**Kick-off: three-inch analog FPV quadcopter**

Our dealers ask for a small ready-to-fly quadcopter for racing and freestyle. The pilot flies by the live picture from a nose camera. Many buyers are in their first season and crash daily, so dealers want a craft that can be mended beside the field. We plan 500 a year.

What it must do:
- Weigh under 250 g in flight, battery included, to stay in the lightest legal class.
- Run on three lithium cells, 11.1 V, with the XT30 plug our dealers' packs carry.
- Use stock three-inch propellers: 1.5 mm shaft, two M2 screws on a 5 mm circle.
- Lift at least three times its own weight.
- Fly three minutes of mixed flying per charge.
- Go into a bag compartment 250 x 220 x 110 mm with propellers fitted.
- Give a picture free of propellers over at least 115° across. The camera is set by hand anywhere from level to 35° up, and its mounting survives a 40 N knock on the lens.
- Take 80 N upward at any one motor, body held, without staying bent.
- Let a bent corner of the frame be replaced with pocket hand tools and no soldering.
- Send analog 5.8 GHz video over 400 m of open ground.

It flies in dry weather and lands on grass, gravel and concrete.

Parts and labour should stay under 130 euros, battery included, so that a dealer can sell at about 250.

We have a small workshop with a lathe, CNC mills and routers, printers and soldering benches. Outside we can call on moulders, foundries, sheet-metal and composite shops, anodisers, board assemblers and the usual hobby wholesalers.

# The design

**Thrust, grams and a clear view**

The class limit rules everything, so I start with thrust. At 248 g the craft weighs 2.43 N and each rotor hovers at 0.61 N. Three times the weight means 1.83 N a rotor. I estimate that a 3 x 1.6 inch three-blade propeller gives about 2.1 N at 34,000 rpm, so 8.4 / 2.43 = 3.45.

The winding follows. A 2750 KV motor on 11.1 V reaches 30,500 rpm with no load at all. Even there the propeller would give 2.1 x (30.5/34)² = 1.7 N, or 2.8 times the weight, so it loses. A bought 1404 motor of 3800 KV idles at 42,000 rpm and leaves room to pull down to 34,000. At an estimated 6.6 A and 2.5 mN m per ampere it makes 16.5 mN m, against 20 rated and 33 peak. The propeller sits directly on the bell, and two ball bearings carry the shaft.

Three minutes on 80% of a 750 mAh pack allows 0.75 x 0.8 x 60 / 3 = 12 A on average. Hover takes about 5 A and full throttle about 27 A. A 450 mAh pack would allow only 7 A, little more than hovering. The 750 weighs about 70 g, and I can't afford a larger one.

Now the motor positions. With 76 mm discs the bag allows motors 174 x 144 mm apart. Going to that limit would lengthen each arm by 20 mm and raise its root stress by a third, so I go smaller. With the lens 66 mm ahead of the body's centre, a square X at 144 mm puts the discs within about 53° of straight ahead, a clear view of 107°: too little. I choose a wide X, 147 mm across and 115 mm fore and aft. From a point inside the lens, 8.5 mm ahead of the front motors' line, the discs begin at 66° each side, so 131° is clear. Neighbouring tips stay 39 mm apart. Diagonal rotors turn alike and the two pairs oppose, so their torques cancel.

**Corners that come off**

A one-piece frame plate would be cheapest, but one bent corner would scrap it. So there are four separate arms, their roots held between a bottom plate and a small clamp plate. Each root has two screws: one into a press nut, one into a standoff. The rear arm's holes lie on its axis, so one part serves both sides. The front arms need a mirrored pair, because their sweep of 34° sets the holes off the axis.

Carbon plate is the obvious arm material and would be stronger for its weight. It costs several times as much as aluminium sheet, its dust needs extraction, and it snaps where aluminium bends. The price aim decides: 7075-T6, 4 mm thick and 10.6 mm wide. Solid, it would be too heavy, so I pocket it from below, leaving a 0.8 mm top skin, zigzag ribs and walls that grow from 0.9 to 2.4 mm toward the root. At the plate's edge, up to 58 mm from the motor, the section modulus is about 15 mm³, and 80 x 58 / 15 = 310 MPa against a yield of roughly 480. Allowing for the pocket corners, I expect first yield near 105 N and collapse near 160 N.

The bottom plate is 1.5 mm and the clamp plate 1 mm, both 7075. All these flat parts are drilled and routed, which needs no press tools at 500 a year, and then anodised black.

The feet are soft TPU under the motors. Clamped under the screws they would creep and let the motors work loose. So four metal bosses of the arm pass through each foot and take the screws, whose flanges merely keep the foot on. At 2,000 a year I have them moulded. They lift the arms 5 mm, which leaves the lowest screw heads 2.8 mm off the ground.

**Between the plates**

The bay is 32 mm high. From the floor up come the four-channel speed controller, the flight controller and a bought video transmitter, on a 20 x 20 mm pattern. The first two sit in silicone grommets. One combined board would be lower, but a burnt bridge would then cost the whole set. Both are FR4, reflowed in panels by an assembler. The stack screws end at 37 mm above ground, and the roof is at 42.5 mm, so the battery leads can cross above the transmitter.

The top plate and two tail plates carry little and lie beside live leads. I route them from 2 mm phenolic laminate: it is cheap and light, and a chafed lead cannot short on it. Six bought hexagon standoffs, the four middle ones seated in turned collars, hold the plates apart. Three turned, ball-topped guard posts screw down the top plate along with the ordinary screws.

The camera is a bought 19 mm unit between two cheeks. Laminate cheeks would take no thread in their edges, so these are milled 6061, 3.5 mm thick, tapped top and bottom. One screw a side squeezes cheek, spacer and case, and friction holds the angle. A wedge lug on each cheek stops the case at 0° and 40°. A 40 N knock at the lens front, 11.5 mm from the axis, puts 40 x 11.5 / (2 x 8) = 29 N on each lug.

An antenna inside the bay would sit between a metal plate and the battery. I rake it up from the tail in a printed nylon mount, so that the whole ball stands about 15 mm higher than the pack's top and ends at 96 mm.

The pack lies on two rubber strips under a strap. Its leads slip sideways into an open slot in the top plate. The craft's XT30 half is glued into a printed holder outside the front right standoff, where fingers reach it. From there the 16 AWG leads cross the bay, are tied to the rear left standoff, and drop to the speed controller's rear pads beside a 470 µF capacitor. Three phase wires run under each arm, none through it. The receiver sits on a printed stand in the front bay, with its aerial tied across the front right arm, outside the propeller disc.

Assembly runs upward: press nuts, stack screws, arms and clamp plate; standoffs; motors and feet; boards; receiver; camera with cheeks; tail and antenna; power plug; top plate. Propellers and pack come last. To change an arm, the motor comes off and moves aside on its wires, the clamp plate's eight screws come out, and the arm drops.

**Against the brief**

- Under 250 g: 248 g on paper. Two grams is less than bought parts may vary, and the boards' chips aren't drawn, so it must be weighed with them; any excess has to come off the frame, collars first.
- 11.1 V, XT30 and stock propellers: met, with a 3S pack, XT30 halves, a 1.5 mm shaft and two M2 screws on a 5 mm circle.
- Three times its weight: 3.45 estimated, to be tested.
- Three minutes: to be tested; the average must stay below 12 A.
- Bag: met, 223 x 191 x 96 mm in 250 x 220 x 110.
- Clear view: met, 131° with the camera level and about 129° at full tilt, where 115° is asked. Camera range: met, 0 to 40° for 0 to 35°.
- 40 N on the lens: the lugs are lightly stressed, but the camera's own inserts are unknown; to be tested. The lens stands at least 1.6 mm ahead of the cheeks, so a branch that comes in between the propellers hits it first; the cheeks' bows must reach further forward.
- 80 N at a motor: the arm holds by sum. Its inner screw can pull on the 1.5 mm bottom plate with 80 x 66 / 14 = 377 N, so the plate's bending there has to be worked out; plates and joints are to be tested.
- Corner repair: met, with a 1.3 mm key. Three of the four arms also need a tie cut and replaced.
- 400 m of video: to be tested.
- Grass, gravel and concrete: open. Stones can reach the phase wires, 3.7 mm up under the arms, which need a guard.
- 130 euros: not costed; parts and labour must be added up before release. Routed aluminium and phenolic instead of carbon, the shared rear arm and the bought motors serve it.

Three weak spots remain. I estimate the arm's sideways resonance at 550 Hz, close to the 567 Hz of full throttle, so the gyro signal needs watching there, and a notch filter or a stiffer arm if it suffers. A level drop from more than about 0.2 m may bring the clamp screws to the ground, so the feet need taller skids. And four motors at their peak would draw 52 A through a 30 A plug, so the firmware must throttle back on the measured pack current.

design.py (build123d, millimetres) builds the pieces and their assembly, and ends with product, the parts list, where each made piece names the folder of its shop programs. Its other words: bodies: what moves as one, the first standing still; joins: how the copies of a body hold; joints: a tree, each at 0 in the pose drawn; holds_by: the pair that keeps a setting, or hand, or load; stops: copies that meet at the end of a range; cables: drawn only; order: each copy with the way it comes from, and how far; show: about six seconds of the product at work; in_place: wound, tied or threaded where it sits; yearly: how many are made in a year; spec: the ratings, loads, sizes and flows of such a product; drives: what moves each axis; balances: it walks, flies, swims or balances. Part 1 of 2:

FILE: design.py
"""Three-inch analog FPV quadcopter. The nose points to -y, its left side to +x."""

from math import cos, pi, radians, sin, sqrt, tan

from build123d import *


# ---- Layout
MOTOR_X, MOTOR_Y = 73.5, 57.5  # wide X, 187 across the diagonal
FRONT_SWEEP, REAR_SWEEP = 34, 31  # arms, from the cross axis
FOOT_H, ARM_T, PLATE_T = 5, 4, 2
BOTTOM_T, CLAMP_T = 1.5, 1
BAY_H = 32  # between bottom and top plate
ARM_Z = FOOT_H  # underside of the arms
MOTOR_Z = ARM_Z + ARM_T  # top of the arms, underside of the bottom plate
DECK_Z = MOTOR_Z + BOTTOM_T
ROOF_Z = DECK_Z + BAY_H
TOP_Z = ROOF_Z + PLATE_T
CLAMP_Z = ARM_Z - CLAMP_T  # the screw heads under it stay 2.8 off the ground

# ---- Screws and their places (on the left side; the right side mirrors them)
M2, M2_PITCH, M2_CORE, M2_CLEAR, TAP_ROOM = 2, 0.4, 1.6, 2.2, 1.5
STANDOFF_AT = (17, 23.5)
TAIL_STANDOFF_AT = (9, 56.5)
STACK_AT = (10, 10)  # 20 x 20 stack pattern
ARM_SCREW_AT = (5, 16.3)  # on the rear arm's axis
PRESS_NUT_HOLE, PRESS_NUT_KNURL, PRESS_NUT_FLANGE, PRESS_NUT_H, PRESS_NUT_DEPTH = 3.2, 3.4, 4.5, 1, 1.3
STACK_SCREW_L, LOCK_NUT_H = 28, 2.8  # the tip stands 3.3 past the nut's nylon ring

# ---- Arms and feet
ARM_W = 10.6
MOTOR_PCD = 9  # 1404 motor base: four M2 on a 9 mm circle
CLIP_HOLE_D = 4  # room for the motor's clip
LEAD_ANGLE = 45  # each motor is turned so that its leads leave over the arm's rear edge
FORK_ROOT, FORK_W = 10.3, 2.2
PAD_EDGE = [(-15, ARM_W / 2, 20), (1.5, 9.6, 5), (7.5, 5.6, 4), (12.4, 3.9, 1), (12.4, FORK_W / 2, 0.5), (FORK_ROOT, FORK_W / 2, 1.05)]
FRONT_ROOT = [(-55, ARM_W / 2, 8), (-65, 8, 6), (-83.4, 7.4, 1), (-86, 3.6, 1), (-82, 0.8, 3), (-68, -1.8, 10), (-56, -ARM_W / 2, 10)]
REAR_ROOT = [(-66, ARM_W / 2, 10), (-83.5, 3.4, 1), (-85.5, 0, 1), (-83.5, -3.4, 1), (-66, -ARM_W / 2, 10)]
PAD_STEP, BOSS_D = -8.5, 3.8  # the pad is stepped for the foot's sole, all but four bosses on which the motor's screws seat
ARM_SKIN, ARM_RIB, POCKET_R = 0.8, 0.8, 1.05  # the underside is pocketed between zigzag ribs
POCKET_START, POCKET_END, POCKET_BAYS, POCKET_WALLS = -9.5, -58, 6, (0.9, 2.4)  # the walls grow toward the root
ROOT_SLOT_L, ROOT_SLOT_W = 8.4, 3.8  # between the root's two screws
FOOT_T, FOOT_HEEL, FOOT_TIP, FOOT_FLANK, FOOT_W, FOOT_HEEL_H = 2.5, -16, -10, -3.5, 12.4, 2.7
FOOT_TOE, FOOT_TOE_H = (7.3, 11.5), 1.4
FOOT_DRAFT, FOOT_PLAY, HEAD_ROOM, FOOT_CHANNEL, FOOT_PROW = 2, 0.1, 5.2, 1.4, -13

# ---- Standoffs, collars, posts
STANDOFF_FLATS, STANDOFF_D, STANDOFF_THREAD, STANDOFF_BREAK = 3, 3.5, 6, 0.15  # M2 hexagon standoff, across flats and corners
COLLAR_FLOOR, COLLAR_BORE = 1, 3.6
LOWER_COLLAR_D, LOWER_COLLAR_H, COLLAR_WAIST_D, COLLAR_WAIST = 6.4, 8.5, 5.8, (1.5, 3)
UPPER_COLLAR_D, UPPER_COLLAR_H = 5.2, 4
STANDOFF_L = BAY_H - 2 * COLLAR_FLOOR
POST_D, POST_H, POST_NECK_D, POST_BALL_D, POST_BALL_Z, POST_STUD = 3.6, 7.3, 2.6, 3.8, 10.2, 6
POST_CONE, POST_RUNOUT = 0.5, 1.2
POST_PIN_D, POST_PIN_Z = 1, 5.5  # cross hole for a tightening pin
BREAK, LEAD_IN = 0.3, 0.2  # chamfers

# ---- Nose
CAMERA_Y, CAMERA_Z, CAMERA_W = -59.5, 28, 19  # tilt axis; 19 mm micro camera
CAMERA_BACK, LENS_D, LENS_FRONT, GLASS_D = 7.5, 17.5, -11.5, 6.5
CAMERA_TILT = 40
CAMERA_THREAD = 3.3
CHEEK_T, CHEEK_X = 3.5, 13.5
CHEEK_SEAT_D, CHEEK_SEAT_DEPTH, CHEEK_BOSS_D = 6.5, 0.5, 11
CHEEK_BACK, CHEEK_BAR = -48.5, -54  # the back bar's edges
RELIEF, RELIEF_Y, RELIEF_Z = 1.75, -65, (18.5, 37.5)  # the inner face is sunk between the tapped bands
LUG_X, LUG_W = 8, 2  # the stop lug reaches in behind the camera's case
LUG_Y, LUG_Z = CAMERA_Y + CAMERA_BACK, CAMERA_Z - CAMERA_BACK * tan(radians(CAMERA_TILT / 2))  # where its two faces meet
NOSE_SCREW_Y, POST_Y, HEEL_SCREW_Y = -58.5, -46.5, -51.5
BUMPER_D, BUMPER_H, BUMPER_FLOOR, BUMPER_RECESS = 8, 3.5, 2, 5  # under the nose screws
CHEEK_BAND = 4.5  # metal round the tapped holes
CHEEK_TAPS = [(NOSE_SCREW_Y, ROOF_Z, -1, 5.5), (POST_Y, ROOF_Z, -1, 5.5), (NOSE_SCREW_Y, DECK_Z, 1, 5.5), (HEEL_SCREW_Y, DECK_Z, 1, 5.5)]  # y, z, way, depth
CAMERA_SEAT_X, WASHER_D, WASHER_T = CHEEK_X + CHEEK_T / 2 - CHEEK_SEAT_DEPTH, 5, 0.3
CAMERA_SPACER_L = CHEEK_X - CHEEK_T / 2 + RELIEF - CAMERA_W / 2

# ---- Tail
TAIL_X, TAB_Y, TAB_L, TAB_PLAY, TAB_RELIEF_D = 9.5, 43, 6, 0.3, 1.7
ANTENNA_D, ANTENNA_BALL_D, ANTENNA_RAKE = 2.4, 14, 50
ANTENNA_ROOT, ANTENNA_STRAIGHT, ANTENNA_NECK, ANTENNA_BALL = (46.5, 33.8), 22, (76.6, 83.1), (77.8, 88.8)  # (y, z)
MOUNT_H, MOUNT_WALL, MOUNT_GRIP, MOUNT_SLIT = 5, 1, 0.1, 1
SOCKET_D, SOCKET_L, SOCKET_SLOT, SMALL_TIE_W = 5.2, 8.9, 1.9, 2.5  # the antenna's seat

# ---- Stack, from the deck up
BOARD_T, GROMMET_HOLE, GROMMET_D, GROMMET_LIP = 1.2, 3, 4.5, 1.5
LOWER_SPACER_L, UPPER_SPACER_L = 5, 5
ESC_W, ESC_L, ESC_TONGUE_W, ESC_TONGUE_Y = 40, 36, 26, 24.5
FC_W, FC_FRONT, FC_REAR, BOARD_R = 32, -19.5, 16, 2
VTX_W, VTX_T = 28, 1
ESC_Z = DECK_Z + PRESS_NUT_H + GROMMET_LIP
FC_Z = ESC_Z + BOARD_T + 2 * GROMMET_LIP + LOWER_SPACER_L
VTX_Z = FC_Z + BOARD_T + GROMMET_LIP + UPPER_SPACER_L
PHASE_PAD_X, PHASE_PITCH, PHASE_PAD_HOLE = 18.3, 4.4, 1.3
BATTERY_PAD_AT, BATTERY_PAD_HOLE = (6, 21), 2.6
CAP_D, CAP_L, CAP_PITCH, CAP_HOLE, CAP_LEG_Y, CAP_Y = 10, 12.5, 5, 0.9, 22.5, 27
SH_DEPTH, SH_H, SH_PLUG_OUT, SH_BACK = 4.25, 2.95, 2, 0.7  # JST-SH, 1 mm pitch
PLUG_GRIP = 0.03  # a plug's oversize in its socket
USB_OUT = 0.5  # the USB socket stands over the right edge
VTX_SOCKET_X, RX_SOCKET_X, CAMERA_SOCKET_X = 10.2, 3.6, -4.1  # on the controller's front edge

HARNESS = ["VBAT", "VBAT", "GND", "CURRENT", "S1", "S2", "S3", "S4"]
PACK_VOLTS, PEAK_AMPS = 11.1, 13  # three cells; one motor's rated peak

# ---- Receiver
STAND_Y, STAND_W, STAND_L, STAND_H, STAND_T, STAND_SCREW_X = -34.5, 18, 13, 7, 1.2, 6.5
RX_W, RX_L, RX_X, TAPE_T = 11, 13, 3.5, 1
RX_Z = DECK_Z + STAND_H + TAPE_T
AERIAL_AT, AERIAL_L, BOOT_L, BOOT_W, BOOT_H = -42, 38, 9, 3, 3  # lies across the front right arm, outside the propeller's disc
PHASE_SLOT_AT, PHASE_SLOT_L, PHASE_SLOT_W = (11.5, -33), 8, 3  # the front motors' wires pass the bottom plate here

# ---- Pack
PACK_W, PACK_L, PACK_H, PACK_Y, WRAP_T, CELLS = 30.5, 55, 21, -2.5, 0.3, 3
PAD_W, PAD_L, PAD_T, PAD_R, PAD_X = 4.5, 48, 1.5, 2, 12  # two strips
PACK_Z = TOP_Z + PAD_T
STRAP_W, STRAP_T, STRAP_Y = 14, 1.2, -5
XT30_AT, XT30_PITCH, XT30_HALF = (-23, -18, 32.5), 5, 10.5  # outside the right standoffs, where fingers grip it
XT30_W, XT30_T = 10.2, 5.2  # XT30 housing
HOLDER_WALL, HOLDER_PLAY, PEG_AT, PEG_D = 0.9, 0.1, (-12.5, -16.5), 2.5  # the XT30's holder
LEAD_D, LEAD_SLOT = 2.8, [(-1.5, -36.5), (-16, -34.5)]  # 16 AWG; the slot is open at the right edge
LEAD_SLOT_W, LEAD_TIE_Z = 3.8, 35.4
TIE_W, TIE_T, TIE_AT, WIRE_D = 3.6, 0.8, -35.5, 1.3

# ---- 1404 motor, heights over the arm
BELL_D, BELL_Z, BELL_RIM, PROP_SEAT = 18.5, 1.7, 9.7, 11.2
STATOR_D, STATOR_H, STATOR_Z, TEETH, POLES = 14, 4, 3.6, 9, 12
AIR_GAP, MAGNET_T, YOKE_T, TUBE_D, SHAFT_D = 0.2, 0.7, 0.9, 5.2, 1.5
BEARING_D, BEARING_W, BEARING_ZS, BASE_H = 4, 2, (1, 5.9), 2
BELL_WINDOWS = 5

# ---- Propeller 3 x 1.6 inch; T-mount: 1.5 mm shaft, M2 on a 5 mm circle
PROP_PITCH, BLADES, HUB_D, HUB_H, HUB_PCD, HUB_BORE = 40.6, 3, 9.6, 5, 5, 1.52
HUB_WAIST_D, HUB_RIM = 8.8, 1
ROOT_ANGLE, CAMBER, TRAILING_EDGE = 25, 0.05, 0.15
BLADE_ROWS = [  # radius, leading edge, trailing edge, thickness
    (3.8, 1.9, -1.9, 1.5), (7.5, 2.8, -2.7, 1.1), (12, 3.9, -3.6, 0.9), (17, 4.6, -4.1, 0.8), (22, 4.8, -3.9, 0.7),
    (27, 4.4, -3.3, 0.6), (31.5, 3.7, -2.8, 0.5), (35.5, 2.4, -2.4, 0.4), (38, 0.4, -2.3, 0.3)]

# Corner: side (x), end (y), sweep, hand (1 anticlockwise from above), first blade
CORNERS = {
    "front left": (1, -1, FRONT_SWEEP, 1, 34),
    "rear right": (-1, 1, REAR_SWEEP, 1, 101),
    "rear left": (1, 1, REAR_SWEEP, -1, 90),  # clockwise, so that the four torques cancel
    "front right": (-1, -1, FRONT_SWEEP, -1, 48),
}
UP = (Align.CENTER, Align.CENTER, Align.MIN)
DOWN = (Align.CENTER, Align.CENTER, Align.MAX)


def pair(x, y):
    return [(x, y), (-x, y)]


def four(x, y):
    return pair(x, y) + pair(x, -y)


def outline(corners):
    """A flat face through corners (x, y, radius)."""
    with BuildSketch() as sketch:
        Polygon(*[c[:2] for c in corners], align=None)
        for x, y, radius in corners:
            if radius:
                fillet(sketch.vertices().sort_by_distance((x, y, 0))[0], radius)
    return sketch.sketch


def symmetric(half):
    """The outline whose +x half runs through these corners."""
    return outline(half + [(-x, y, r) for x, y, r in reversed(half) if x])


def turned(profile):
    """A solid about z from its half section, corners (r, z) or (r, z, radius)."""
    with BuildPart() as part:
        with BuildSketch(Plane.XZ):
            add(outline([(*c, 0)[:3] for c in profile]))
        revolve(axis=Axis.Z)
    return part.part


def ring(outer, inner, height):
    with BuildPart() as part:
        Cylinder(outer / 2, height, align=UP)
        Cylinder(inner / 2, height, align=UP, mode=Mode.SUBTRACT)
    return part.part


def on_arm(point, sweep):
    """A point of the rear left quarter, along and across its arm from the motor's axis."""
    v = Vector(point[0] - MOTOR_X, point[1] - MOTOR_Y).rotate(Axis.Z, -sweep)
    return (v.X, v.Y)


# ================================================================ Frame

def arm_pockets():
    """Triangles between zigzag ribs, which keep the open section from twisting"""
    near, far = (ARM_W / 2 - wall for wall in POCKET_WALLS)
    nodes = [(POCKET_START + (POCKET_END - POCKET_START) * k / POCKET_BAYS, (-1) ** k * (near + (far - near) * k / POCKET_BAYS)) for k in range(POCKET_BAYS + 1)]
    with BuildSketch() as pockets:
        Polygon((POCKET_START, near), (POCKET_END, far), (POCKET_END, -far), (POCKET_START, -near), align=None)
        for a, b in zip(nodes, nodes[1:]):
            SlotCenterPoint((Vector(a) + Vector(b)) / 2, b, ARM_RIB, mode=Mode.SUBTRACT)
        fillet(pockets.vertices(), POCKET_R)
    return pockets.sketch


def arm_outline(root):
    return outline([(u, -v, r) for u, v, r in PAD_EDGE] + PAD_EDGE[::-1] + root)


def arm(root, sweep):
    """Along x, with the motor's axis at the origin and its underside on z = 0. Two screws hold its root; no wire passes through it."""
    outer, inner = (Vector(on_arm(p, sweep)) for p in (STANDOFF_AT, ARM_SCREW_AT))
    with BuildPart() as part:
        with BuildSketch():
            add(arm_outline(root))
            with Locations(outer, inner):
                Circle(M2_CLEAR / 2, mode=Mode.SUBTRACT)
            with Locations((outer + inner) / 2):
                SlotOverall(ROOT_SLOT_L, ROOT_SLOT_W, mode=Mode.SUBTRACT)
        extrude(amount=ARM_T)
        extrude(arm_pockets(), ARM_T - ARM_SKIN, dir=(0, 0, 1), mode=Mode.SUBTRACT)
        with BuildSketch():
            with Locations((PAD_STEP, 0)):
                Rectangle(3 * ARM_W, 3 * ARM_W, align=(Align.MIN, Align.CENTER))
            with PolarLocations(MOTOR_PCD / 2, 4):
                Circle(BOSS_D / 2, mode=Mode.SUBTRACT)
        extrude(amount=FOOT_T, mode=Mode.SUBTRACT)
        Hole(CLIP_HOLE_D / 2)
        with PolarLocations(MOTOR_PCD / 2, 4):
            Hole(M2_CLEAR / 2)
    return part.part


def mirrored(piece, about):
    with BuildPart() as part:
        add(piece)
        mirror(about=about, mode=Mode.REPLACE)
    return part.part


def make_front_arm():
    """For the right side."""
    return arm(FRONT_ROOT, FRONT_SWEEP)


def make_front_arm_mirrored():
    return mirrored(make_front_arm(), Plane.XZ)


def make_rear_arm():
    """Its holes lie on its axis, so it serves both sides."""
    return arm(REAR_ROOT, REAR_SWEEP)


def tab_slots():
    with BuildSketch() as slots:
        with Locations(*pair(TAIL_X, TAB_Y)):
            SlotCenterToCenter(TAB_L - 2 * TAB_PLAY, PLATE_T + TAB_PLAY, rotation=90)
    return slots.sketch


def make_bottom_plate():
    edge = [(7, -59.3, 4), (11, -63.2, 2.5), (18, -63.2, 4), (18, -54, 8), (16.8, -50, 8), (16.8, -37, 8), (25.5, -29.5, 3), (25.5, -19, 5),
            (21.5, -13, 6), (21.5, 13, 6), (25.5, 19, 5), (25.5, 30, 4), (13, 41, 8), (13, 61.5, 3.5), (6, 61.5, 2), (3, 58, 3)]
    windows = [  # under camera, receiver, stack, capacitor and antenna
        [(5.5, -56.5, 2), (9.5, -53, 3), (10, -41, 2)], [(3, -38.5, 1.5), (3, -30.5, 1.5)], [(9, -27.5, 2), (12, -24.5, 1.5), (5.5, -20.5, 3)],
        [(6, -12, 2), (6.5, -6.5, 2), (17.5, -7.5, 2), (17.5, 7.5, 2), (6.5, 6.5, 2), (6, 12, 2)],
        [(5.5, 20.5, 3), (12.5, 24.5, 1.5), (10, 28.5, 2)], [(6.3, 39, 2), (6.3, 54, 2)]]
    with BuildPart() as plate:
        with BuildSketch():
            add(symmetric(edge))
            with Locations(*four(*STANDOFF_AT), *pair(*TAIL_STANDOFF_AT), *pair(CHEEK_X, NOSE_SCREW_Y), *pair(CHEEK_X, HEEL_SCREW_Y)):
                Circle(M2_CLEAR / 2, mode=Mode.SUBTRACT)
            with Locations(*pair(STAND_SCREW_X, STAND_Y)):
                Circle(2.4 / 2, mode=Mode.SUBTRACT)
            with Locations(*four(*STACK_AT), *four(*ARM_SCREW_AT)):
                Circle(PRESS_NUT_HOLE / 2, mode=Mode.SUBTRACT)
            add(tab_slots(), mode=Mode.SUBTRACT)
            with Locations(*pair(*PHASE_SLOT_AT)):
                SlotOverall(PHASE_SLOT_L, PHASE_SLOT_W, rotation=90, mode=Mode.SUBTRACT)
            with Locations(*pair(CAP_D / 2 + TIE_T / 2, CAP_Y + CAP_L / 2)):  # for the capacitor's tie
                SlotOverall(TIE_W + 2, 2, rotation=90, mode=Mode.SUBTRACT)
            for window in windows:
                add(symmetric(window), mode=Mode.SUBTRACT)
        extrude(amount=BOTTOM_T)
    return plate.part


def make_clamp_plate():
    """An X under the arms' roots, clear of the stack screws"""
    quarter = [(3.5, 10, 8), (8.5, 14.5, 8), (21.7, 22.6, 3.2), (18.2, 28.3, 3.2), (3.5, 19.6, 6)]
    with BuildPart() as plate:
        with BuildSketch():
            add(symmetric([(x, -y, r) for x, y, r in quarter[::-1]] + quarter))
            with Locations(*four(*STANDOFF_AT), *four(*ARM_SCREW_AT)):
                Circle(M2_CLEAR / 2, mode=Mode.SUBTRACT)
        extrude(amount=CLAMP_T)
    return plate.part


def make_top_plate():
    waist, notch = PACK_W / 2, ANTENNA_D / 2 + 0.5
    edge = [(7, -55.8, 6), (11.5, -62.3, 2.5), (17.4, -62.3, 3), (17.4, -54, 10), (16, -35, 10), (21, -27, 4), (21, -20.5, 3), (waist, -14, 2),
            (waist, 4, 3), (17, 12, 10), (21, 19.5, 4), (21, 26, 4), (12.5, 36, 10), (12.5, 60.2, 3), (6.5, 60.2, 2), (4.5, 55, 2), (notch, 55, 0.5), (notch, 51.5, 1.5)]
    (end_x, end_y), (mouth_x, mouth_y), half = *LEAD_SLOT, LEAD_SLOT_W / 2
    slot = [(mouth_x - 1.5, mouth_y + half, 1), (end_x, end_y + half, 1.6), (end_x, end_y - half, 1.6), (mouth_x, mouth_y - half, 1)]  # the pack's leads slip in from the side
    with BuildPart() as plate:
        with BuildSketch():
            add(outline(edge + [(-x, y, r) for x, y, r in edge[:4:-1]] + slot + [(-x, y, r) for x, y, r in edge[3::-1]]))
            with Locations(*four(*STANDOFF_AT), *pair(*TAIL_STANDOFF_AT), *pair(CHEEK_X, NOSE_SCREW_Y), *pair(CHEEK_X, POST_Y)):
                Circle(M2_CLEAR / 2, mode=Mode.SUBTRACT)
            add(tab_slots(), mode=Mode.SUBTRACT)
            add(symmetric([(6.5, -50, 1.2), (4, -41, 1.2)]), mode=Mode.SUBTRACT)  # nose window
            with Locations(PEG_AT):
                Circle(PEG_D / 2 + HOLDER_PLAY, mode=Mode.SUBTRACT)
            add(symmetric([(3, 34, 1.2), (4.8, 48.6, 1.2)]), mode=Mode.SUBTRACT)  # tail window
            for y, width, length in ((-22, 17, 9), (-6.5, 19, 15), (11.5, 19, 15), (26, 15, 7)):  # under the pack
                with Locations((0, y)):
                    RectangleRounded(width, length, 2.5, mode=Mode.SUBTRACT)
        extrude(amount=PLATE_T)
    return plate.part


def make_tail_plate():
    """x is the craft's y, y its z."""
    front, rear = 35, TAIL_STANDOFF_AT[1] - STANDOFF_D / 2 - TAB_PLAY
    step, sleeve = rear - MOUNT_WALL, ROOF_Z - MOUNT_H - 0.3
    tab0, tab1 = TAB_Y - TAB_L / 2, TAB_Y + TAB_L / 2
    with BuildPart() as plate:
        with BuildSketch():
            add(outline([(front + 2, DECK_Z, 0.5), (rear, DECK_Z, 0.5), (rear, sleeve - 1.5, 1), (step, sleeve, 1), (step, ROOF_Z, 0.5),
                         (front + 2, ROOF_Z, 0.5), (front + 3, 32, 10), (front, 20, 10)]))
            for z, height in ((MOTOR_Z, BOTTOM_T), (ROOF_Z, PLATE_T)):
                with Locations((TAB_Y, z + height / 2)):
                    Rectangle(TAB_L, height)
            with Locations(*[(y, z) for y in (tab0 - TAB_RELIEF_D / 2, tab1 + TAB_RELIEF_D / 2) for z in (DECK_Z, ROOF_Z)]):
                Circle(TAB_RELIEF_D / 2, mode=Mode.SUBTRACT)
            add(outline([(43, 34, 1.2), (51.5, 34, 2), (51.5, 39.8, 2.5), (45, 39.8, 2.5)]), mode=Mode.SUBTRACT)
            add(outline([(42, 28, 1.2), (52.3, 27.3, 1), (52.3, 31.8, 1), (42, 31.8, 1.2)]), mode=Mode.SUBTRACT)
            add(outline([(38, 16, 2), (48, 15, 3), (52, 20.5, 3), (51.5, 25.3, 1.2), (39.5, 25.8, 2)]), mode=Mode.SUBTRACT)
        extrude(amount=PLATE_T / 2, both=True)
    return plate.part


def cheek_profile():
    """x is the craft's y, y its z. Two windows leave a round boss that hangs between the bow and the back bar."""
    band, corner = ROOF_Z - CHEEK_BAND, 1.05
    with BuildSketch() as windows:
        add(outline([(-61.5, 16.5, 2), (CHEEK_BAR, 17.5, 1.5), (CHEEK_BAR, band, corner), (-62.5, band, 2), (-66, 33, 8), (-66, 22.5, 8)]))
        with Locations((CAMERA_Y, CAMERA_Z)):
            Circle(CHEEK_BOSS_D / 2, mode=Mode.SUBTRACT)
            Rectangle(2 * CHEEK_BOSS_D, 4, mode=Mode.SUBTRACT)
    rounded = [offset(offset(window, -corner), corner) for window in windows.faces()]
    with BuildSketch() as profile:
        add(outline([(-62.5, DECK_Z, 1.5), (CHEEK_BACK, DECK_Z, 0.5), (CHEEK_BACK, band, corner), (POST_Y + 2.5, band, 1), (POST_Y + 2.5, ROOF_Z, 0.5),
                     (-63, ROOF_Z, 2), (-69.4, 34.5, 12), (-69.4, 21, 12)]))
        add(rounded, mode=Mode.SUBTRACT)
        with Locations((CAMERA_Y, CAMERA_Z)):
            Circle(M2_CLEAR / 2, mode=Mode.SUBTRACT)
    return profile.sketch


def lug_profile():
    """A wedge on the back bar: the camera's back lies flat on its upright face when level, and on its slanted face at full tilt"""
    low, top = RELIEF_Z[0] + 1.5, LUG_Z + (CHEEK_BACK - LUG_Y) / tan(radians(CAMERA_TILT))
    return outline([(LUG_Y, low, 0), (LUG_Y + LUG_W, low, 0), (CHEEK_BACK, LUG_Z, 0), (CHEEK_BACK, top, 0), (LUG_Y, LUG_Z, 0)])


def relief_profile():
    """It follows the lug's two faces, and runs out behind the back bar"""
    low, high = RELIEF_Z
    return outline([(RELIEF_Y, low, 1.5), (LUG_Y, low, 1.5), (LUG_Y, LUG_Z, 0), (LUG_Y + (high - LUG_Z) * tan(radians(CAMERA_TILT)), high, 1.5), (RELIEF_Y, high, 1.5)])


def make_camera_cheek():
    """For the right side: +z is its inner face."""
    with BuildPart() as cheek:
        extrude(cheek_profile(), CHEEK_T / 2, both=True)
        with BuildSketch(Plane.XY.offset(CHEEK_T / 2 - RELIEF)):
            add(relief_profile())
        extrude(amount=RELIEF, mode=Mode.SUBTRACT)
        with BuildSketch():
            add(lug_profile())
        extrude(amount=CHEEK_X - LUG_X)
        with Locations((CAMERA_Y, CAMERA_Z, -CHEEK_T / 2)):  # seat for the screw's head
            Cylinder(CHEEK_SEAT_D / 2, CHEEK_SEAT_DEPTH, align=UP, mode=Mode.SUBTRACT)
        for y, z, way, depth in CHEEK_TAPS:
            with Locations(Plane((y, z, 0), z_dir=(0, way, 0))):
                Cylinder(M2 / 2, depth, align=UP, mode=Mode.SUBTRACT)
                Cylinder(M2_CORE / 2, depth + TAP_ROOM, align=UP, mode=Mode.SUBTRACT)
    return cheek.part


def make_camera_cheek_mirrored():
    return mirrored(make_camera_cheek(), Plane.XY)


def collar(diameter, height, waist=()):
    """A cup: the standoff's end sits in it and clamps its floor against the plate."""
    r, bore = diameter / 2, COLLAR_BORE / 2
    return turned([(M2_CLEAR / 2, 0), (r - BREAK, 0), (r, BREAK), *waist, (r, height - BREAK), (r - BREAK, height), (bore + LEAD_IN, height),
                   (bore, height - LEAD_IN), (bore, COLLAR_FLOOR), (M2_CLEAR / 2, COLLAR_FLOOR)])


def make_lower_collar():
    (z0, z1), r, waist = COLLAR_WAIST, LOWER_COLLAR_D / 2, COLLAR_WAIST_D / 2
    return collar(LOWER_COLLAR_D, LOWER_COLLAR_H, [(r, z0), (waist, z0), (waist, z1), (r, z1)])


def make_upper_collar():
    return collar(UPPER_COLLAR_D, UPPER_COLLAR_H)


def make_post():
    """A ball-topped guard post whose stud, set with threadlocker, holds the top plate."""
    with BuildPart() as post:
        add(turned([(0, -POST_STUD), (M2 / 2 - BREAK, -POST_STUD), (M2 / 2, BREAK - POST_STUD), (M2 / 2, 0), (POST_D / 2, 0), (POST_D / 2, POST_H - POST_CONE),
                    (POST_NECK_D / 2, POST_H), (POST_NECK_D / 2, POST_BALL_Z), (0, POST_BALL_Z)]))
        with Locations((0, 0, POST_BALL_Z)):
            Sphere(POST_BALL_D / 2)
        with Locations(Plane((0, 0, POST_PIN_Z), z_dir=(1, 0, 0))):
            Hole(POST_PIN_D / 2)
    return post.part


def foot_channel():
    """A rebate over the heel: its lip holds the phase wires up, and a prow between them takes the landing"""
    with BuildPart() as channel:
        with BuildSketch():
            Polygon((FOOT_PROW, 0), (PAD_STEP, FOOT_W / 2), (PAD_STEP, FOOT_W), (FOOT_HEEL - 2, FOOT_W), (FOOT_HEEL - 2, -FOOT_W), (PAD_STEP, -FOOT_W), (PAD_STEP, -FOOT_W / 2), align=None)
        extrude(amount=FOOT_CHANNEL, dir=(0, 0, -1))
    return channel.part


def make_foot():
    """A sole that fills the pad's step, with a toe and a wedge-shaped skid under z = 0. The arm's bosses pass through it, and the screws' flanges only keep it on."""
    half, (toe, tip) = FOOT_W / 2, FOOT_TOE
    with BuildPart() as foot:
        with BuildSketch(Plane.XZ):
            add(outline([(FOOT_HEEL, 0, 0), (FOOT_HEEL + 0.2, -FOOT_HEEL_H, 0), (FOOT_TIP - 0.6, -FOOT_H, 0), (FOOT_TIP + 0.6, -FOOT_H, 0), (FOOT_FLANK, 0, 0)]))
            add(outline([(toe, 0, 0), (toe + 0.8, -FOOT_TOE_H, 0), (tip - 0.2, -FOOT_TOE_H, 0), (tip, 0, 0)]))
        extrude(amount=half + 1, both=True)
        with BuildSketch():
            side = [(FOOT_HEEL - 1, ARM_W / 2), (FOOT_TIP, half), (5, half), (tip + 1, 3.6)]
            Polygon(*[(u, -v) for u, v in side], *side[::-1], align=None)
        extrude(amount=-FOOT_H, taper=FOOT_DRAFT, mode=Mode.INTERSECT)
        add(foot_channel(), mode=Mode.SUBTRACT)
        with BuildSketch():
            add(arm_outline(REAR_ROOT))
            split(bisect_by=Plane.YZ.offset(PAD_STEP + FOOT_PLAY))
        extrude(amount=FOOT_T)
        with Locations((FORK_ROOT + FORK_W / 2, 0)):  # the arm's fork runs on through the toe
            Hole(FORK_W / 2)
            Box(4, FORK_W, 2 * FOOT_H, align=(Align.MIN, Align.CENTER, Align.CENTER), mode=Mode.SUBTRACT)
        with PolarLocations(MOTOR_PCD / 2, 4):
            Hole((BOSS_D + FOOT_PLAY) / 2)
            Cylinder(HEAD_ROOM / 2, FOOT_H, align=DOWN, mode=Mode.SUBTRACT)
    return foot.part


def antenna_axis():
    """The plane at the antenna's lower end, with z along its stem."""
    return Plane((0, *ANTENNA_ROOT), x_dir=(1, 0, 0), z_dir=(0, cos(radians(ANTENNA_RAKE)), sin(radians(ANTENNA_RAKE))))


def make_antenna_mount():
    """Two slit sleeves, caught between tail plates and top plate, a yoke, and a raked tube that a tie closes on the antenna"""
    x, y = TAIL_STANDOFF_AT
    with BuildPart() as mount:
        with BuildSketch(Plane.XY.offset(ROOF_Z - MOUNT_H)):
            with Locations(*pair(x, y)):
                Circle(STANDOFF_D / 2 + MOUNT_WALL)
            add(symmetric([(3, y - 8, 0), (x - 1, y - 1.5, 0), (x - 1, y + 1, 0), (2.5, y - 3, 0)]))
        extrude(amount=MOUNT_H)
        with Locations(antenna_axis()):
            Cylinder(SOCKET_D / 2, SOCKET_L, align=UP)
            Cylinder((ANTENNA_D - MOUNT_GRIP) / 2, 20, align=UP, mode=Mode.SUBTRACT)
            Box(SOCKET_SLOT, SOCKET_D, 20, align=(Align.CENTER, Align.MIN, Align.MIN), mode=Mode.SUBTRACT)  # the lead slips in from the open tail
        with Locations(*[(*p, ROOF_Z) for p in pair(x, y)]):
            Hole((STANDOFF_D - MOUNT_GRIP) / 2)
            Box(MOUNT_SLIT, STANDOFF_D, MOUNT_H, align=(Align.CENTER, Align.MIN, Align.MAX), mode=Mode.SUBTRACT)
    return mount.part


def make_plug_holder():
    """Holds the craft's half of the XT30: a sleeve between the front right standoff's collars, a peg in the top plate, and a pocket whose floor takes the push"""
    x, y, z = XT30_AT
    post = Vector(-STANDOFF_AT[0], -STANDOFF_AT[1])
    low, high = DECK_Z + LOWER_COLLAR_H, ROOF_Z - UPPER_COLLAR_H - 2 * HOLDER_PLAY
    side, bore = x + XT30_T / 2 + HOLDER_PLAY, COLLAR_BORE / 2 + HOLDER_PLAY
    with BuildPart() as holder:
        with BuildSketch(Plane.XZ.offset(-y)):
            with Locations((x, z)):
                RectangleRounded(XT30_T + 2 * (HOLDER_PLAY + HOLDER_WALL), XT30_W + 2 * (HOLDER_PLAY + HOLDER_WALL), HOLDER_WALL)
        extrude(amount=-XT30_HALF - HOLDER_WALL)
        with Locations((post.X, post.Y, low)):
            Cylinder(bore + HOLDER_WALL, high - low, align=UP)
        with BuildSketch(Plane.XY.offset(high)):  # web
            Polygon((side + 0.6, post.Y), (post.X, post.Y), (post.X, y), (side + 0.6, y + XT30_HALF / 2), align=None)
        extrude(amount=-XT30_W + 2)
        with BuildSketch(Plane.XY.offset(ROOF_Z)):  # wing
            SlotCenterPoint(((side + 2 + PEG_AT[0]) / 2, PEG_AT[1]), PEG_AT, PEG_D + 1)
        extrude(amount=high - ROOF_Z - 1)
        with Locations((*PEG_AT, ROOF_Z)):
            Cone(PEG_D / 2, PEG_D / 2 - LEAD_IN, PLATE_T - LEAD_IN, align=UP)
        with Locations((post.X, post.Y, high)):
            Hole(bore)
        with BuildSketch(Plane.XZ.offset(-y)):
            with Locations((x, z)):
                add(offset(xt30_section(), HOLDER_PLAY, mode=Mode.PRIVATE), rotation=-90)
        extrude(amount=-XT30_HALF, mode=Mode.SUBTRACT)
        with BuildSketch(Plane.XZ.offset(-y)):  # the leads pass the floor
            with Locations((x, z)):
                SlotCenterToCenter(XT30_PITCH, LEAD_D + 0.6, rotation=90)
        extrude(amount=-XT30_HALF - HOLDER_WALL, mode=Mode.SUBTRACT)
    return holder.part


def make_receiver_stand():
    """Lifts the receiver toward the controller's socket"""
    with BuildPart() as stand:
        with BuildSketch(Plane.XY.offset(STAND_H - STAND_T)):
            RectangleRounded(STAND_W, STAND_L, 1)
        extrude(amount=STAND_T)
        with BuildSketch():
            with Locations(*pair(STAND_SCREW_X, 0)):
                Circle(2.5)
                Rectangle(STAND_T, STAND_L - 2)
        extrude(amount=STAND_H - STAND_T)
        with Locations(*pair(STAND_SCREW_X, 0)):
            Cylinder(1.7 / 2, STAND_H, align=UP, mode=Mode.SUBTRACT)  # pilots for 2.2 mm tapping screws
    return stand.part


def make_battery_pad():
    with BuildPart() as pad:
        with BuildSketch():
            RectangleRounded(PAD_W, PAD_L, PAD_R)
        extrude(amount=PAD_T)
    return pad.part


# ================================================================ Circuit boards

def make_esc_board():
    w, l, tongue = ESC_W / 2, ESC_L / 2, ESC_TONGUE_W / 2
    with BuildPart() as board:
        with BuildSketch():
            add(symmetric([(w, -l, BOARD_R), (w, l, BOARD_R), (tongue, l, 1), (tongue, ESC_TONGUE_Y, BOARD_R)]))
            with Locations(*four(*STACK_AT)):
                Circle(GROMMET_HOLE / 2, mode=Mode.SUBTRACT)
            with Locations(*pair(*BATTERY_PAD_AT)):
                Circle(BATTERY_PAD_HOLE / 2, mode=Mode.SUBTRACT)
            with Locations(*[p for k in range(3) for p in four(PHASE_PAD_X, (k + 0.5) * PHASE_PITCH)]):
                Circle(PHASE_PAD_HOLE / 2, mode=Mode.SUBTRACT)
            with Locations(*pair(CAP_PITCH / 2, CAP_LEG_Y)):
                Circle(CAP_HOLE / 2, mode=Mode.SUBTRACT)
        extrude(amount=BOARD_T)
    return board.part


def make_controller_board():
    with BuildPart() as board:
        with BuildSketch():
            add(symmetric([(FC_W / 2, FC_FRONT, BOARD_R), (FC_W / 2, FC_REAR, BOARD_R)]))
            with Locations(*four(*STACK_AT)):
                Circle(GROMMET_HOLE / 2, mode=Mode.SUBTRACT)
        extrude(amount=BOARD_T)
    return board.part


# ================================================================ Bought: 1404 motor (origin on the arm, leads toward -x)

MAGNET_R = STATOR_D / 2 + AIR_GAP
YOKE_R = MAGNET_R + MAGNET_T + YOKE_T
MAGNET_Z, MAGNET_H = STATOR_Z - 0.3, STATOR_H + 0.6
TUBE_TOP = BEARING_ZS[1] + BEARING_W
LUG_R = 8.8


def make_motor_base():
    with BuildPart() as base:
        with BuildSketch():
            Circle(7.6)
            with Locations((-LUG_R, 0)):  # lug from which the three leads run out level
                RectangleRounded(3.6, 5, 0.6, align=(Align.MIN, Align.CENTER))
            with PolarLocations(7.6, 4, 45):  # ends of the spokes
                RectangleRounded(2.4, 2, 0.6)
        extrude(amount=BELL_Z - 0.3)
        Cylinder(6.4, BASE_H, align=UP)
        Cylinder(TUBE_D / 2 + 0.4, STATOR_Z, align=UP)
        Cylinder(TUBE_D / 2, TUBE_TOP, align=UP)
        Hole(BEARING_D / 2 - 0.3)
        Cylinder(BEARING_D / 2, BEARING_ZS[0] + BEARING_W, align=UP, mode=Mode.SUBTRACT)
        with Locations((0, 0, TUBE_TOP)):
            Hole(BEARING_D / 2, BEARING_W)
        with PolarLocations(MOTOR_PCD / 2, 4, 45):
            Hole(M2 / 2)
    return base.part


def make_stator_core():
    with BuildPart() as core:
        with BuildSketch(Plane.XY.offset(STATOR_Z)):
            Circle(STATOR_D / 2)
            Circle(STATOR_D / 2 - 0.6, mode=Mode.SUBTRACT)
            with PolarLocations(STATOR_D / 2, TEETH, 180 / TEETH):
                Rectangle(2, 1.2, mode=Mode.SUBTRACT)
            with PolarLocations(4.9, TEETH):
                Rectangle(3.4, 1.3)
            Circle(3.5)
            Circle(TUBE_D / 2, mode=Mode.SUBTRACT)
        extrude(amount=STATOR_H)
    return core.part


def make_winding():
    """Nine coils, and the ring of their links under the core."""
    with BuildPart() as coil:
        for radius, wide, high in ((3.6, 2.3, 5.6), (6.1, 3.7, 6.2)):
            with BuildSketch(Plane.YZ.offset(radius)):
                with Locations((0, STATOR_Z + STATOR_H / 2)):
                    RectangleRounded(wide, high, wide * 0.4)
        loft()
        with Locations((5, 0, STATOR_Z)):
            Box(4, 1.3, STATOR_H, align=UP, mode=Mode.SUBTRACT)
    with BuildPart() as winding:
        with PolarLocations(0, TEETH):
            add(coil.part)
        with Locations((0, 0, STATOR_Z - 0.7)):
            add(ring(8.4, 6.8, 0.5))
    return winding.part


def make_bearing_outer():
    r = BEARING_D / 2
    return turned([(1.15, 0.1), (r - 0.3, 0.1), (r - 0.3, 0), (r, 0), (r, BEARING_W), (r - 0.3, BEARING_W), (r - 0.3, BEARING_W - 0.1), (1.15, BEARING_W - 0.1),
                   (1.15, BEARING_W - 0.3), (r - 0.3, BEARING_W - 0.3), (r - 0.3, 0.3), (1.15, 0.3)])


def make_bearing_inner():
    with BuildPart() as inner:
        add(ring(2.2, SHAFT_D, BEARING_W))
        with Locations((0, 0, BEARING_W / 2)):
            with PolarLocations(1.35, 6):
                Sphere(0.32)
    return inner.part


def make_motor_shaft():
    r, clip = SHAFT_D / 2, BEARING_ZS[0] - 0.2
    return turned([(0, 0), (r, 0), (r, clip - 0.3), (0.55, clip - 0.3), (0.55, clip), (r, clip), (r, PROP_SEAT + HUB_H - 0.2), (r - 0.2, PROP_SEAT + HUB_H), (0, PROP_SEAT + HUB_H)])


def make_thrust_washer():
    return ring(2.2, SHAFT_D + 0.05, 0.2)


def make_shaft_clip():
    with BuildPart() as clip:
        add(ring(2.8, 1.1, 0.3))
        with Locations((1, 0, 0)):
            Box(2, 0.9, 0.3, align=UP, mode=Mode.SUBTRACT)
    return clip.part


def make_bell():
    r, roof = BELL_D / 2, BELL_RIM - 0.7
    with BuildPart() as bell:
        add(turned([(YOKE_R, BELL_Z), (r, BELL_Z), (r, BELL_RIM - 0.4), (r - 0.4, BELL_RIM), (r - 1, BELL_RIM), (4, PROP_SEAT - 0.8), (4, PROP_SEAT), (SHAFT_D / 2, PROP_SEAT),
                    (SHAFT_D / 2, TUBE_TOP), (1.1, TUBE_TOP), (1.1, roof), (4, roof), (4.6, roof + 0.4), (YOKE_R - 0.3, roof - 0.1), (YOKE_R - 0.3, MAGNET_Z + MAGNET_H), (YOKE_R, MAGNET_Z + MAGNET_H)]))
        with BuildSketch(Plane.XY.offset(roof - 0.6)) as windows:
            Circle(YOKE_R - 0.4)
            Circle(4.4, mode=Mode.SUBTRACT)
            with PolarLocations(6.5, BELL_WINDOWS, 15):
                Rectangle(6, 1.2, mode=Mode.SUBTRACT)
            fillet(windows.vertices(), 0.8)
        extrude(amount=4, mode=Mode.SUBTRACT)
        with PolarLocations(HUB_PCD / 2, 4):
            Hole(M2 / 2)
    return bell.part


def make_flux_ring():
    return ring(2 * YOKE_R, 2 * (YOKE_R - YOKE_T), MAGNET_H + 0.6)


def make_magnet():
    with BuildPart() as magnet:
        with BuildSketch(Plane.XZ):
            with Locations((MAGNET_R, MAGNET_Z)):
                Rectangle(MAGNET_T, MAGNET_H, align=Align.MIN)
        revolve(axis=Axis.Z, revolution_arc=360 / POLES - 5)
    return magnet.part


# ================================================================ Bought: propellers

def blade_section(row, hand):
    """A cambered aerofoil with a round nose and a fine trailing edge."""
    radius, lead, trail, thick = row
    slope, chord = min(PROP_PITCH / (2 * pi * radius), tan(radians(ROOT_ANGLE))), lead - trail

    def point(share, face):
        half = 1.3 * sqrt(share) * (1 - share) * (thick - TRAILING_EDGE / 3) + share * TRAILING_EDGE / 2
        return radius, hand * (lead - share * chord), HUB_H / 2 + (0.5 - share) * chord * slope + 4 * CAMBER * chord * share * (1 - share) + face * half

    shares = (1, 0.75, 0.5, 0.3, 0.12, 0.03)
    points = [point(share, 1) for share in shares] + [point(0, 0)] + [point(share, -1) for share in shares[::-1]]
    return Face(Wire([Edge.make_spline([Vector(p) for p in points], parameters=list(range(len(points)))), Edge.make_line(points[-1], points[0])]))


def propeller(hand):
    with BuildPart() as blade:
        loft([blade_section(row, hand) for row in BLADE_ROWS])
    with BuildPart() as prop:
        add(turned([(0, 0), (HUB_WAIST_D / 2, 0), (HUB_WAIST_D / 2, HUB_H - HUB_RIM), (HUB_D / 2, HUB_H - HUB_RIM + 0.3), (HUB_D / 2, HUB_H, 0.4), (0, HUB_H)]))
        with PolarLocations(0, BLADES):
            add(blade.part)
        Hole(HUB_BORE / 2)
        with PolarLocations(HUB_PCD / 2, 4):
            Hole(M2_CLEAR / 2)
    return prop.part


def make_propeller_ccw():
    return propeller(1)


def make_propeller_cw():
    return propeller(-1)


# ================================================================ Bought: camera (origin on the tilt axis)

def make_camera_case():
    with BuildPart() as case:
        with BuildSketch(Plane.XZ.offset(-CAMERA_BACK)):
            RectangleRounded(CAMERA_W, CAMERA_W, 1.2)
        extrude(amount=CAMERA_BACK + 4)
        with BuildSketch(Plane.XZ.offset(4)):
            RectangleRounded(CAMERA_W, CAMERA_W, 1.2)
        with BuildSketch(Plane.XZ.offset(5.5)):
            RectangleRounded(16, 16, 7)
        loft()
        with Locations((0, 3, 0)):  # seat of the sensor board
            Box(16.6, 1, 13, mode=Mode.SUBTRACT)
        with Locations((0, 4.5, 0)):  # room of its parts
            Box(14.6, 4, 12, mode=Mode.SUBTRACT)
        with Locations(Plane.XZ.offset(-3)):  # M12 lens mount
            Cylinder(6, 9, align=UP, mode=Mode.SUBTRACT)
        for side in (1, -1):
            with Locations(Plane((side * CAMERA_W / 2, 0, 0), z_dir=(side, 0, 0))):
                Hole(M2 / 2, CAMERA_THREAD)
        with Locations((0, CAMERA_BACK, 4.5)):  # opening for the plug
            Box(4.6, 2, 2.8, mode=Mode.SUBTRACT)
    return case.part


def make_camera_sensor():
    with BuildPart() as sensor:
        with Locations((0, 3, 0)):
            Box(16.6, 1, 13)
        with Locations((0, 2.1, 0)):
            Box(7, 0.8, 6)
        with Locations((0, 4, -2)):
            Box(7, 1, 7)
        with Locations((0, 6.5, 4.5)):  # three-pole socket with its plug
            Box(4.6, 6, 2.8)
    return sensor.part


def make_lens_barrel():
    """Along z, from the tilt axis forward: a hood, a retaining ring and a stepped baffle round the glass."""
    r, front = LENS_D / 2, -LENS_FRONT
    return turned([(GLASS_D / 2, 0), (6, 0), (6, 5.5), (r - 0.6, 5.5), (r, 6.3), (r, front, 0.7), (r - 1.3, front), (r - 1.6, front - 1), (r - 2.2, front - 1),
                   (r - 2.2, front - 0.4), (r - 3, front - 0.4), (r - 3.6, front - 1), (r - 4.6, front - 1), (GLASS_D / 2, front - 1.5)])


def make_lens_glass():
    r, seat = GLASS_D / 2, -LENS_FRONT - 1.5
    with BuildPart() as glass:
        with BuildSketch(Plane.XZ):
            with BuildLine():
                Polyline((0, seat + 1.2), (0, seat - 8), (r, seat - 8), (r, seat))
                TangentArc((0, seat + 1.2), (r, seat), tangent=(1, 0))
            make_face()
        revolve(axis=Axis.Z)
    return glass.part


# ================================================================ Bought: radio and video

def make_transmitter_board():
    with BuildPart() as board:
        with BuildSketch():
            RectangleRounded(VTX_W, VTX_W, 1.5)
            with Locations(*four(*STACK_AT)):
                Circle(M2_CLEAR / 2, mode=Mode.SUBTRACT)
        extrude(amount=VTX_T)
        with Locations((0, VTX_W / 2 - 2, VTX_T)):  # MMCX socket
            Box(3.6, 4, 3.6, align=UP)
        with Locations(Plane((0, VTX_W / 2, VTX_T + 1.8), z_dir=(0, 1, 0))):
            Hole(1.2, 3)
        for x, y, w, l in [(-10.8, -2.5, 3, 3), (-10.8, 2.5, 4, 2.5), (11, -3, 2.5, 3.2), (11, 2.5, 3, 4)]:  # button, regulator, coils
            with Locations((x, y, VTX_T)):
                Box(w, l, 1.3, align=UP)
    return board.part


def make_transmitter_shield():
    with BuildPart() as shield:
        Box(14, 17, 2.2, align=UP)
        Box(13.6, 16.6, 2, align=UP, mode=Mode.SUBTRACT)
    return shield.part


def make_antenna_plug():
    """MMCX plug, along z from the socket's face."""
    return turned([(0, -3), (1.2 + PLUG_GRIP / 2, -3), (1.2 + PLUG_GRIP / 2, 0), (1.75, 0), (1.75, 2.5), (1.2, 2.5), (1.2, 5), (0, 5)])


def make_antenna():
    axis = antenna_axis()
    knee = axis.origin + axis.z_dir * ANTENNA_STRAIGHT
    with BuildPart() as antenna:
        with BuildLine() as stem:
            Line(axis.origin, knee)
            TangentArc(knee, (0, *ANTENNA_NECK), tangent=axis.z_dir)
        with BuildSketch(axis):
            Circle(ANTENNA_D / 2)
        sweep(path=stem.wire())
        with Locations((0, *ANTENNA_BALL)):
            Sphere(ANTENNA_BALL_D / 2)
    return antenna.part


def make_receiver():
    with BuildPart() as receiver:
        Box(RX_W, RX_L, 1, align=UP)
        for x, y, w, l, h in [(2, 0, 4.5, 4.5, 0.9), (-2.8, 0.5, 3.2, 3.2, 0.9), (2, -4.4, 3.2, 2.5, 0.8), (-3.5, -4.5, 2.6, 2.6, 1.8)]:  # chips, crystal, U.FL plug
            with Locations((x, y, 1)):
                Box(w, l, h, align=UP)
    return receiver.part


def make_foam_tape():
    with BuildPart() as tape:
        Box(RX_W - 1, RX_L - 1, TAPE_T, align=UP)
    return tape.part


def make_aerial():
    """T dipole along y; its boot lies on z = 0 and points to -x."""
    with BuildPart() as aerial:
        with Locations((0, 0, BOOT_H - WIRE_D / 2 - 0.2)):
            Cylinder(WIRE_D / 2, AERIAL_L, rotation=(90, 0, 0))
        with Locations((BOOT_W / 2, 0, 0)):
            Box(BOOT_L + BOOT_W / 2, BOOT_W, BOOT_H, align=(Align.MAX, Align.CENTER, Align.MIN))
    return aerial.part


def sh_socket(poles):
    """JST-SH side-entry socket on z = 0, its mouth at y = 0 facing -y."""
    with BuildPart() as socket:
        with Locations((0, SH_DEPTH / 2, 0)):
            Box(poles + 2, SH_DEPTH, SH_H, align=UP)
        with Locations((0, 1.5, SH_H / 2)):
            Box(poles + 0.6, 3, 1.9, mode=Mode.SUBTRACT)
    return socket.part


def sh_plug(poles):
    with BuildPart() as plug:
        with Locations((0, 1.5, SH_H / 2)):
            Box(poles + 0.6 + PLUG_GRIP, 3, 1.9)
        with Locations((0, -SH_PLUG_OUT / 2, SH_H / 2)):
            Box(poles + 1.6, SH_PLUG_OUT, 2.6)
    return plug.part


def make_usb_socket():
    """USB-C receptacle on z = 0, its mouth at y = 0 facing -y."""
    with BuildPart() as socket:
        with BuildSketch(Plane.XZ):
            with Locations((0, 1.63)):
                RectangleRounded(8.94, 3.26, 1.3)
        extrude(amount=-7.3)
        with BuildSketch(Plane.XZ):
            with Locations((0, 1.63)):
                RectangleRounded(8.34, 2.56, 1.1)
                Rectangle(6.7, 0.7, mode=Mode.SUBTRACT)
        extrude(amount=-6.2, mode=Mode.SUBTRACT)
    return socket.part


# ================================================================ Bought: supply

CELL_H = (PACK_H - 2 * WRAP_T) / CELLS
PACK_NOSE, PACK_R = 1.5, 3  # insulation over the cells' tabs; radius of the pack's ends


def make_cells():
    """Three pouch cells taped together, each with a folded seam along its sides."""
    with BuildPart() as cell:
        with Locations((0, PACK_NOSE / 2, 0)):
            Box(PACK_W - 2 * WRAP_T, PACK_L - 2 * WRAP_T - PACK_NOSE, CELL_H)
        fillet(cell.edges().filter_by(Axis.X), PACK_R - WRAP_T)
        fillet(cell.edges().filter_by(Plane.YZ), 1)
        with Locations(*pair(PACK_W / 2 - WRAP_T, PACK_NOSE / 2)):
            Box(0.5, PACK_L - 8, 0.4, mode=Mode.SUBTRACT)
    with BuildPart() as cells:
        with Locations(*[(0, 0, WRAP_T + (k + 0.5) * CELL_H) for k in range(CELLS)]):
            add(cell.part)
    return cells.part


def make_tab_cover():
    with BuildPart() as cover:
        with BuildSketch(Plane.XZ.offset(PACK_L / 2 - WRAP_T)):
            with Locations((0, PACK_H / 2)):
                RectangleRounded(PACK_W - 4, PACK_H - 2 * PACK_R, 1.5)
        extrude(amount=-PACK_NOSE)
    return cover.part

def make_wrap():
    """The pack's sleeve: open at the sides, and at the front where the leads leave."""
    with BuildPart() as wrap:
        Box(PACK_W, PACK_L, PACK_H, align=UP)
        fillet(wrap.edges().filter_by(Axis.X), PACK_R)
        fillet(wrap.edges().filter_by(Plane.YZ), 1.3)
        offset(amount=-WRAP_T, mode=Mode.SUBTRACT)
        with BuildSketch(Plane.YZ):
            with Locations((0, PACK_H / 2)):
                RectangleRounded(PACK_L - 3, PACK_H - 2.8, PACK_R)
        extrude(amount=PACK_W, both=True, mode=Mode.SUBTRACT)
        with BuildSketch(Plane.XZ.offset(PACK_L / 2)):
            with Locations((-1.5, 8.5)):
                RectangleRounded(22, 9.5, 2.2)
        extrude(amount=-1, mode=Mode.SUBTRACT)
    return wrap.part


def make_balance_plug():
    """JST-XH, four poles."""
    with BuildPart() as plug:
        Box(4.1, 7.5, 12.3)
        with Locations(*[(0, 3.75, z) for z in (-3.75, -1.25, 1.25, 3.75)]):
            Box(1.2, 4, 1.2, mode=Mode.SUBTRACT)
    return plug.part


def make_strap():
    """Round pack and top plate; the free end doubles back along the right side."""
    high = PACK_Z + PACK_H - ROOF_Z
    with BuildPart() as strap:
        with BuildSketch(Plane.XZ):
            add(symmetric([(PACK_W / 2 + STRAP_T, -STRAP_T, STRAP_T), (PACK_W / 2 + STRAP_T, high + STRAP_T, 1.3 + STRAP_T)]))
            add(symmetric([(PACK_W / 2, 0, 0), (PACK_W / 2, high, 1.3)]), mode=Mode.SUBTRACT)
            with Locations((-PACK_W / 2 - STRAP_T, high / 2 - 1)):
                RectangleRounded(2 * STRAP_T, high - 5, 0.5)
        extrude(amount=STRAP_W / 2, both=True)
    return strap.part


def xt30_section():
    """The flat side, +x, is plus."""
    w, t = XT30_W / 2, XT30_T / 2
    return outline([(w, -t, 0.4), (w, t, 0.4), (-w, t, 2), (-w, -t, 2)])


def xt30_body(length):
    """Along y from the mating face."""
    with BuildPart() as body:
        with BuildSketch(Plane.XZ):
            add(xt30_section())
        extrude(amount=-length)
    return body.part


def make_xt30_male():
    with BuildPart() as plug:
        add(xt30_body(XT30_HALF))
        with Locations((0, 2.5, 0)):
            Box(8.2, 5, 3.4, mode=Mode.SUBTRACT)
        with Locations(*[(x, 3, 0) for x, _ in pair(XT30_PITCH / 2, 0)]):
            Cylinder(1, 4, rotation=(90, 0, 0))
    return plug.part


def make_xt30_female():
    with BuildPart() as plug:
        with Locations((0, -XT30_HALF, 0)):
            add(xt30_body(XT30_HALF))
        with Locations((0, 2.5, 0)):
            Box(8.2 + PLUG_GRIP, 5, 3.4)
        with Locations(*[(x, 3, 0) for x, _ in pair(XT30_PITCH / 2, 0)]):
            Cylinder(1, 4, rotation=(90, 0, 0), mode=Mode.SUBTRACT)
    return plug.part


def make_capacitor():
    """Lies along y from the origin; its legs bend down into the board."""
    reach, drop = CAP_Y - CAP_LEG_Y, DECK_Z + CAP_D / 2 - ESC_Z + 0.3
    with BuildPart() as capacitor:
        Cylinder(CAP_D / 2, CAP_L, align=UP, rotation=(-90, 0, 0))
        fillet(capacitor.edges().filter_by(GeomType.CIRCLE), 0.6)
        for x, _ in pair(CAP_PITCH / 2, 0):
            with BuildLine() as leg:
                FilletPolyline((x, 0.5, 0), (x, -reach, 0), (x, -reach, -drop), radius=0.6)
            with BuildSketch(Plane((x, 0.5, 0), z_dir=(0, -1, 0))):
                Circle(0.3)
            sweep(path=leg.wire())
    return capacitor.part


# ================================================================ Bought: fasteners

def button_screw(length, flange=0):
    """M2 button head with a 1.3 mm socket; the shank points to -z."""
    rim = [(flange / 2, 0), (flange / 2, 0.3), (1.75, 0.3)] if flange else [(1.75, 0), (1.75, 0.3)]
    with BuildPart() as screw:
        with BuildSketch(Plane.XZ):
            with BuildLine():
                Polyline((0.9, 1.2), (0, 1.2), (0, -length), (0.76, -length), (M2 / 2, 0.24 - length), (M2 / 2, 0), *rim)
                RadiusArc((1.75, 0.3), (0.9, 1.2), -1.8)
            make_face()
        revolve(axis=Axis.Z)
        with BuildSketch(Plane.XY.offset(1.2)):
            RegularPolygon(0.65, 6, major_radius=False)
        extrude(amount=-0.8, mode=Mode.SUBTRACT)
    return screw.part


def standoff(length):
    with BuildPart() as part:
        with BuildSketch():
            RegularPolygon(STANDOFF_FLATS / 2, 6, major_radius=False, rotation=30)
        extrude(amount=length)
        chamfer(part.edges().filter_by(Plane.XY), STANDOFF_BREAK)
        for end in (Plane.XY.offset(length), Plane((0, 0, 0), z_dir=(0, 0, -1))):
            with Locations(end):
                CounterSinkHole(M2 / 2, M2_CLEAR / 2, STANDOFF_THREAD, 90)
                Hole(M2_CORE / 2, STANDOFF_THREAD + TAP_ROOM)
    return part.part


def make_standoff():
    return standoff(STANDOFF_L)


def make_tail_standoff():
    return standoff(BAY_H)


def make_tapping_screw():
    """2.2 x 6.5 pan head."""
    with BuildPart() as screw:
        add(turned([(0, -6.5), (0.2, -6.5), (1.1, -4.7), (1.1, 0), (2.1, 0), (2.1, 1.8, 0.8), (0, 1.8)]))
        with Locations((0, 0, 1.8)):
            Box(2, 0.5, 1, align=DOWN, mode=Mode.SUBTRACT)
            Box(0.5, 2, 1, align=DOWN, mode=Mode.SUBTRACT)
    return screw.part


def make_press_nut():
    with BuildPart() as nut:
        Cylinder(PRESS_NUT_FLANGE / 2, PRESS_NUT_H, align=UP)
        Cylinder(PRESS_NUT_HOLE / 2, PRESS_NUT_DEPTH, align=DOWN)
        with BuildSketch():
            with PolarLocations(PRESS_NUT_KNURL / 2 - 0.25, 12):
                RegularPolygon(0.25, 4)
        extrude(amount=BREAK - PRESS_NUT_DEPTH)
        Hole(M2 / 2)
    return nut.part


def make_lock_nut():
    with BuildPart() as nut:
        with BuildSketch():
            RegularPolygon(2, 6, major_radius=False)
        extrude(amount=1.6)
        Cylinder(1.9, LOCK_NUT_H, align=UP)
        Hole(M2 / 2)
    return nut.part


def make_grommet():
    """Its groove takes a board whose underside is z = 0."""
    r, neck, top = GROMMET_D / 2, GROMMET_HOLE / 2, BOARD_T + GROMMET_LIP
    return turned([(M2 / 2, -GROMMET_LIP), (r, -GROMMET_LIP, 0.4), (r, 0), (neck, 0), (neck, BOARD_T), (r, BOARD_T), (r, top, 0.4), (M2 / 2, top)])


def make_wire_grommet():
    """Lines a slot of the bottom plate, whose underside is z = 0"""
    wall, straight = 0.6, PHASE_SLOT_L - PHASE_SLOT_W
    with BuildPart() as grommet:
        for z, height, more in ((-wall, wall, wall), (0, BOTTOM_T, 0), (BOTTOM_T, wall, wall)):
            with BuildSketch(Plane.XY.offset(z)):
                SlotCenterToCenter(straight, PHASE_SLOT_W + 2 * more, rotation=90)
                SlotCenterToCenter(straight, PHASE_SLOT_W - 2 * wall, rotation=90, mode=Mode.SUBTRACT)
            extrude(amount=height)
    return grommet.part


def make_bumper():
    r, recess = BUMPER_D / 2, BUMPER_RECESS / 2
    return turned([(M2_CLEAR / 2, 0), (r, 0), (r - 0.2, BUMPER_H, 1), (recess, BUMPER_H), (recess, BUMPER_FLOOR), (M2_CLEAR / 2, BUMPER_FLOOR)])


def arm_tie(width, over=()):
    """Round an arm whose underside is z = 0, the wires beneath it, and the corners (y, z) of what lies on it."""
    inside = [(ARM_W / 2, -WIRE_D, 0.4), (ARM_W / 2, ARM_T, 0), *[(y, z, 0) for y, z in over]]
    with BuildPart() as tie:
        with BuildSketch(Plane.YZ):
            offset(symmetric(inside), TIE_T)
            add(symmetric(inside), mode=Mode.SUBTRACT)
        extrude(amount=width / 2, both=True)
        with Locations((0, ARM_W / 2 + 1.5, 1)):  # head
            Box(width + 1, 2.8, 3.2)
    return tie.part


def make_arm_tie():
    return arm_tie(TIE_W)


def make_aerial_tie():
    return arm_tie(SMALL_TIE_W, [(BOOT_W / 2, ARM_T + BOOT_H)])


def make_lead_tie():
    """Aslant round a standoff, which stands at the origin, and the two power leads beside it."""
    flat, far, reach = STANDOFF_FLATS / 2, STANDOFF_FLATS / 2 + LEAD_D + 0.4, LEAD_D * sqrt(2) + SMALL_TIE_W / 2 + 0.2
    inside = outline([(-flat, 3, 0), (-flat, -3, 0), (flat, -reach, 1.2), (far, -reach, 1.2), (far, reach, 1.2), (flat, reach, 1.2)])
    with BuildPart() as tie:
        with BuildSketch():
            offset(inside, TIE_T)
            add(inside, mode=Mode.SUBTRACT)
        extrude(amount=SMALL_TIE_W / 2, both=True)
        with Locations((-flat - 1.6, 0, 0)):  # head
            Box(2.8, 3.2, SMALL_TIE_W)
    return tie.part
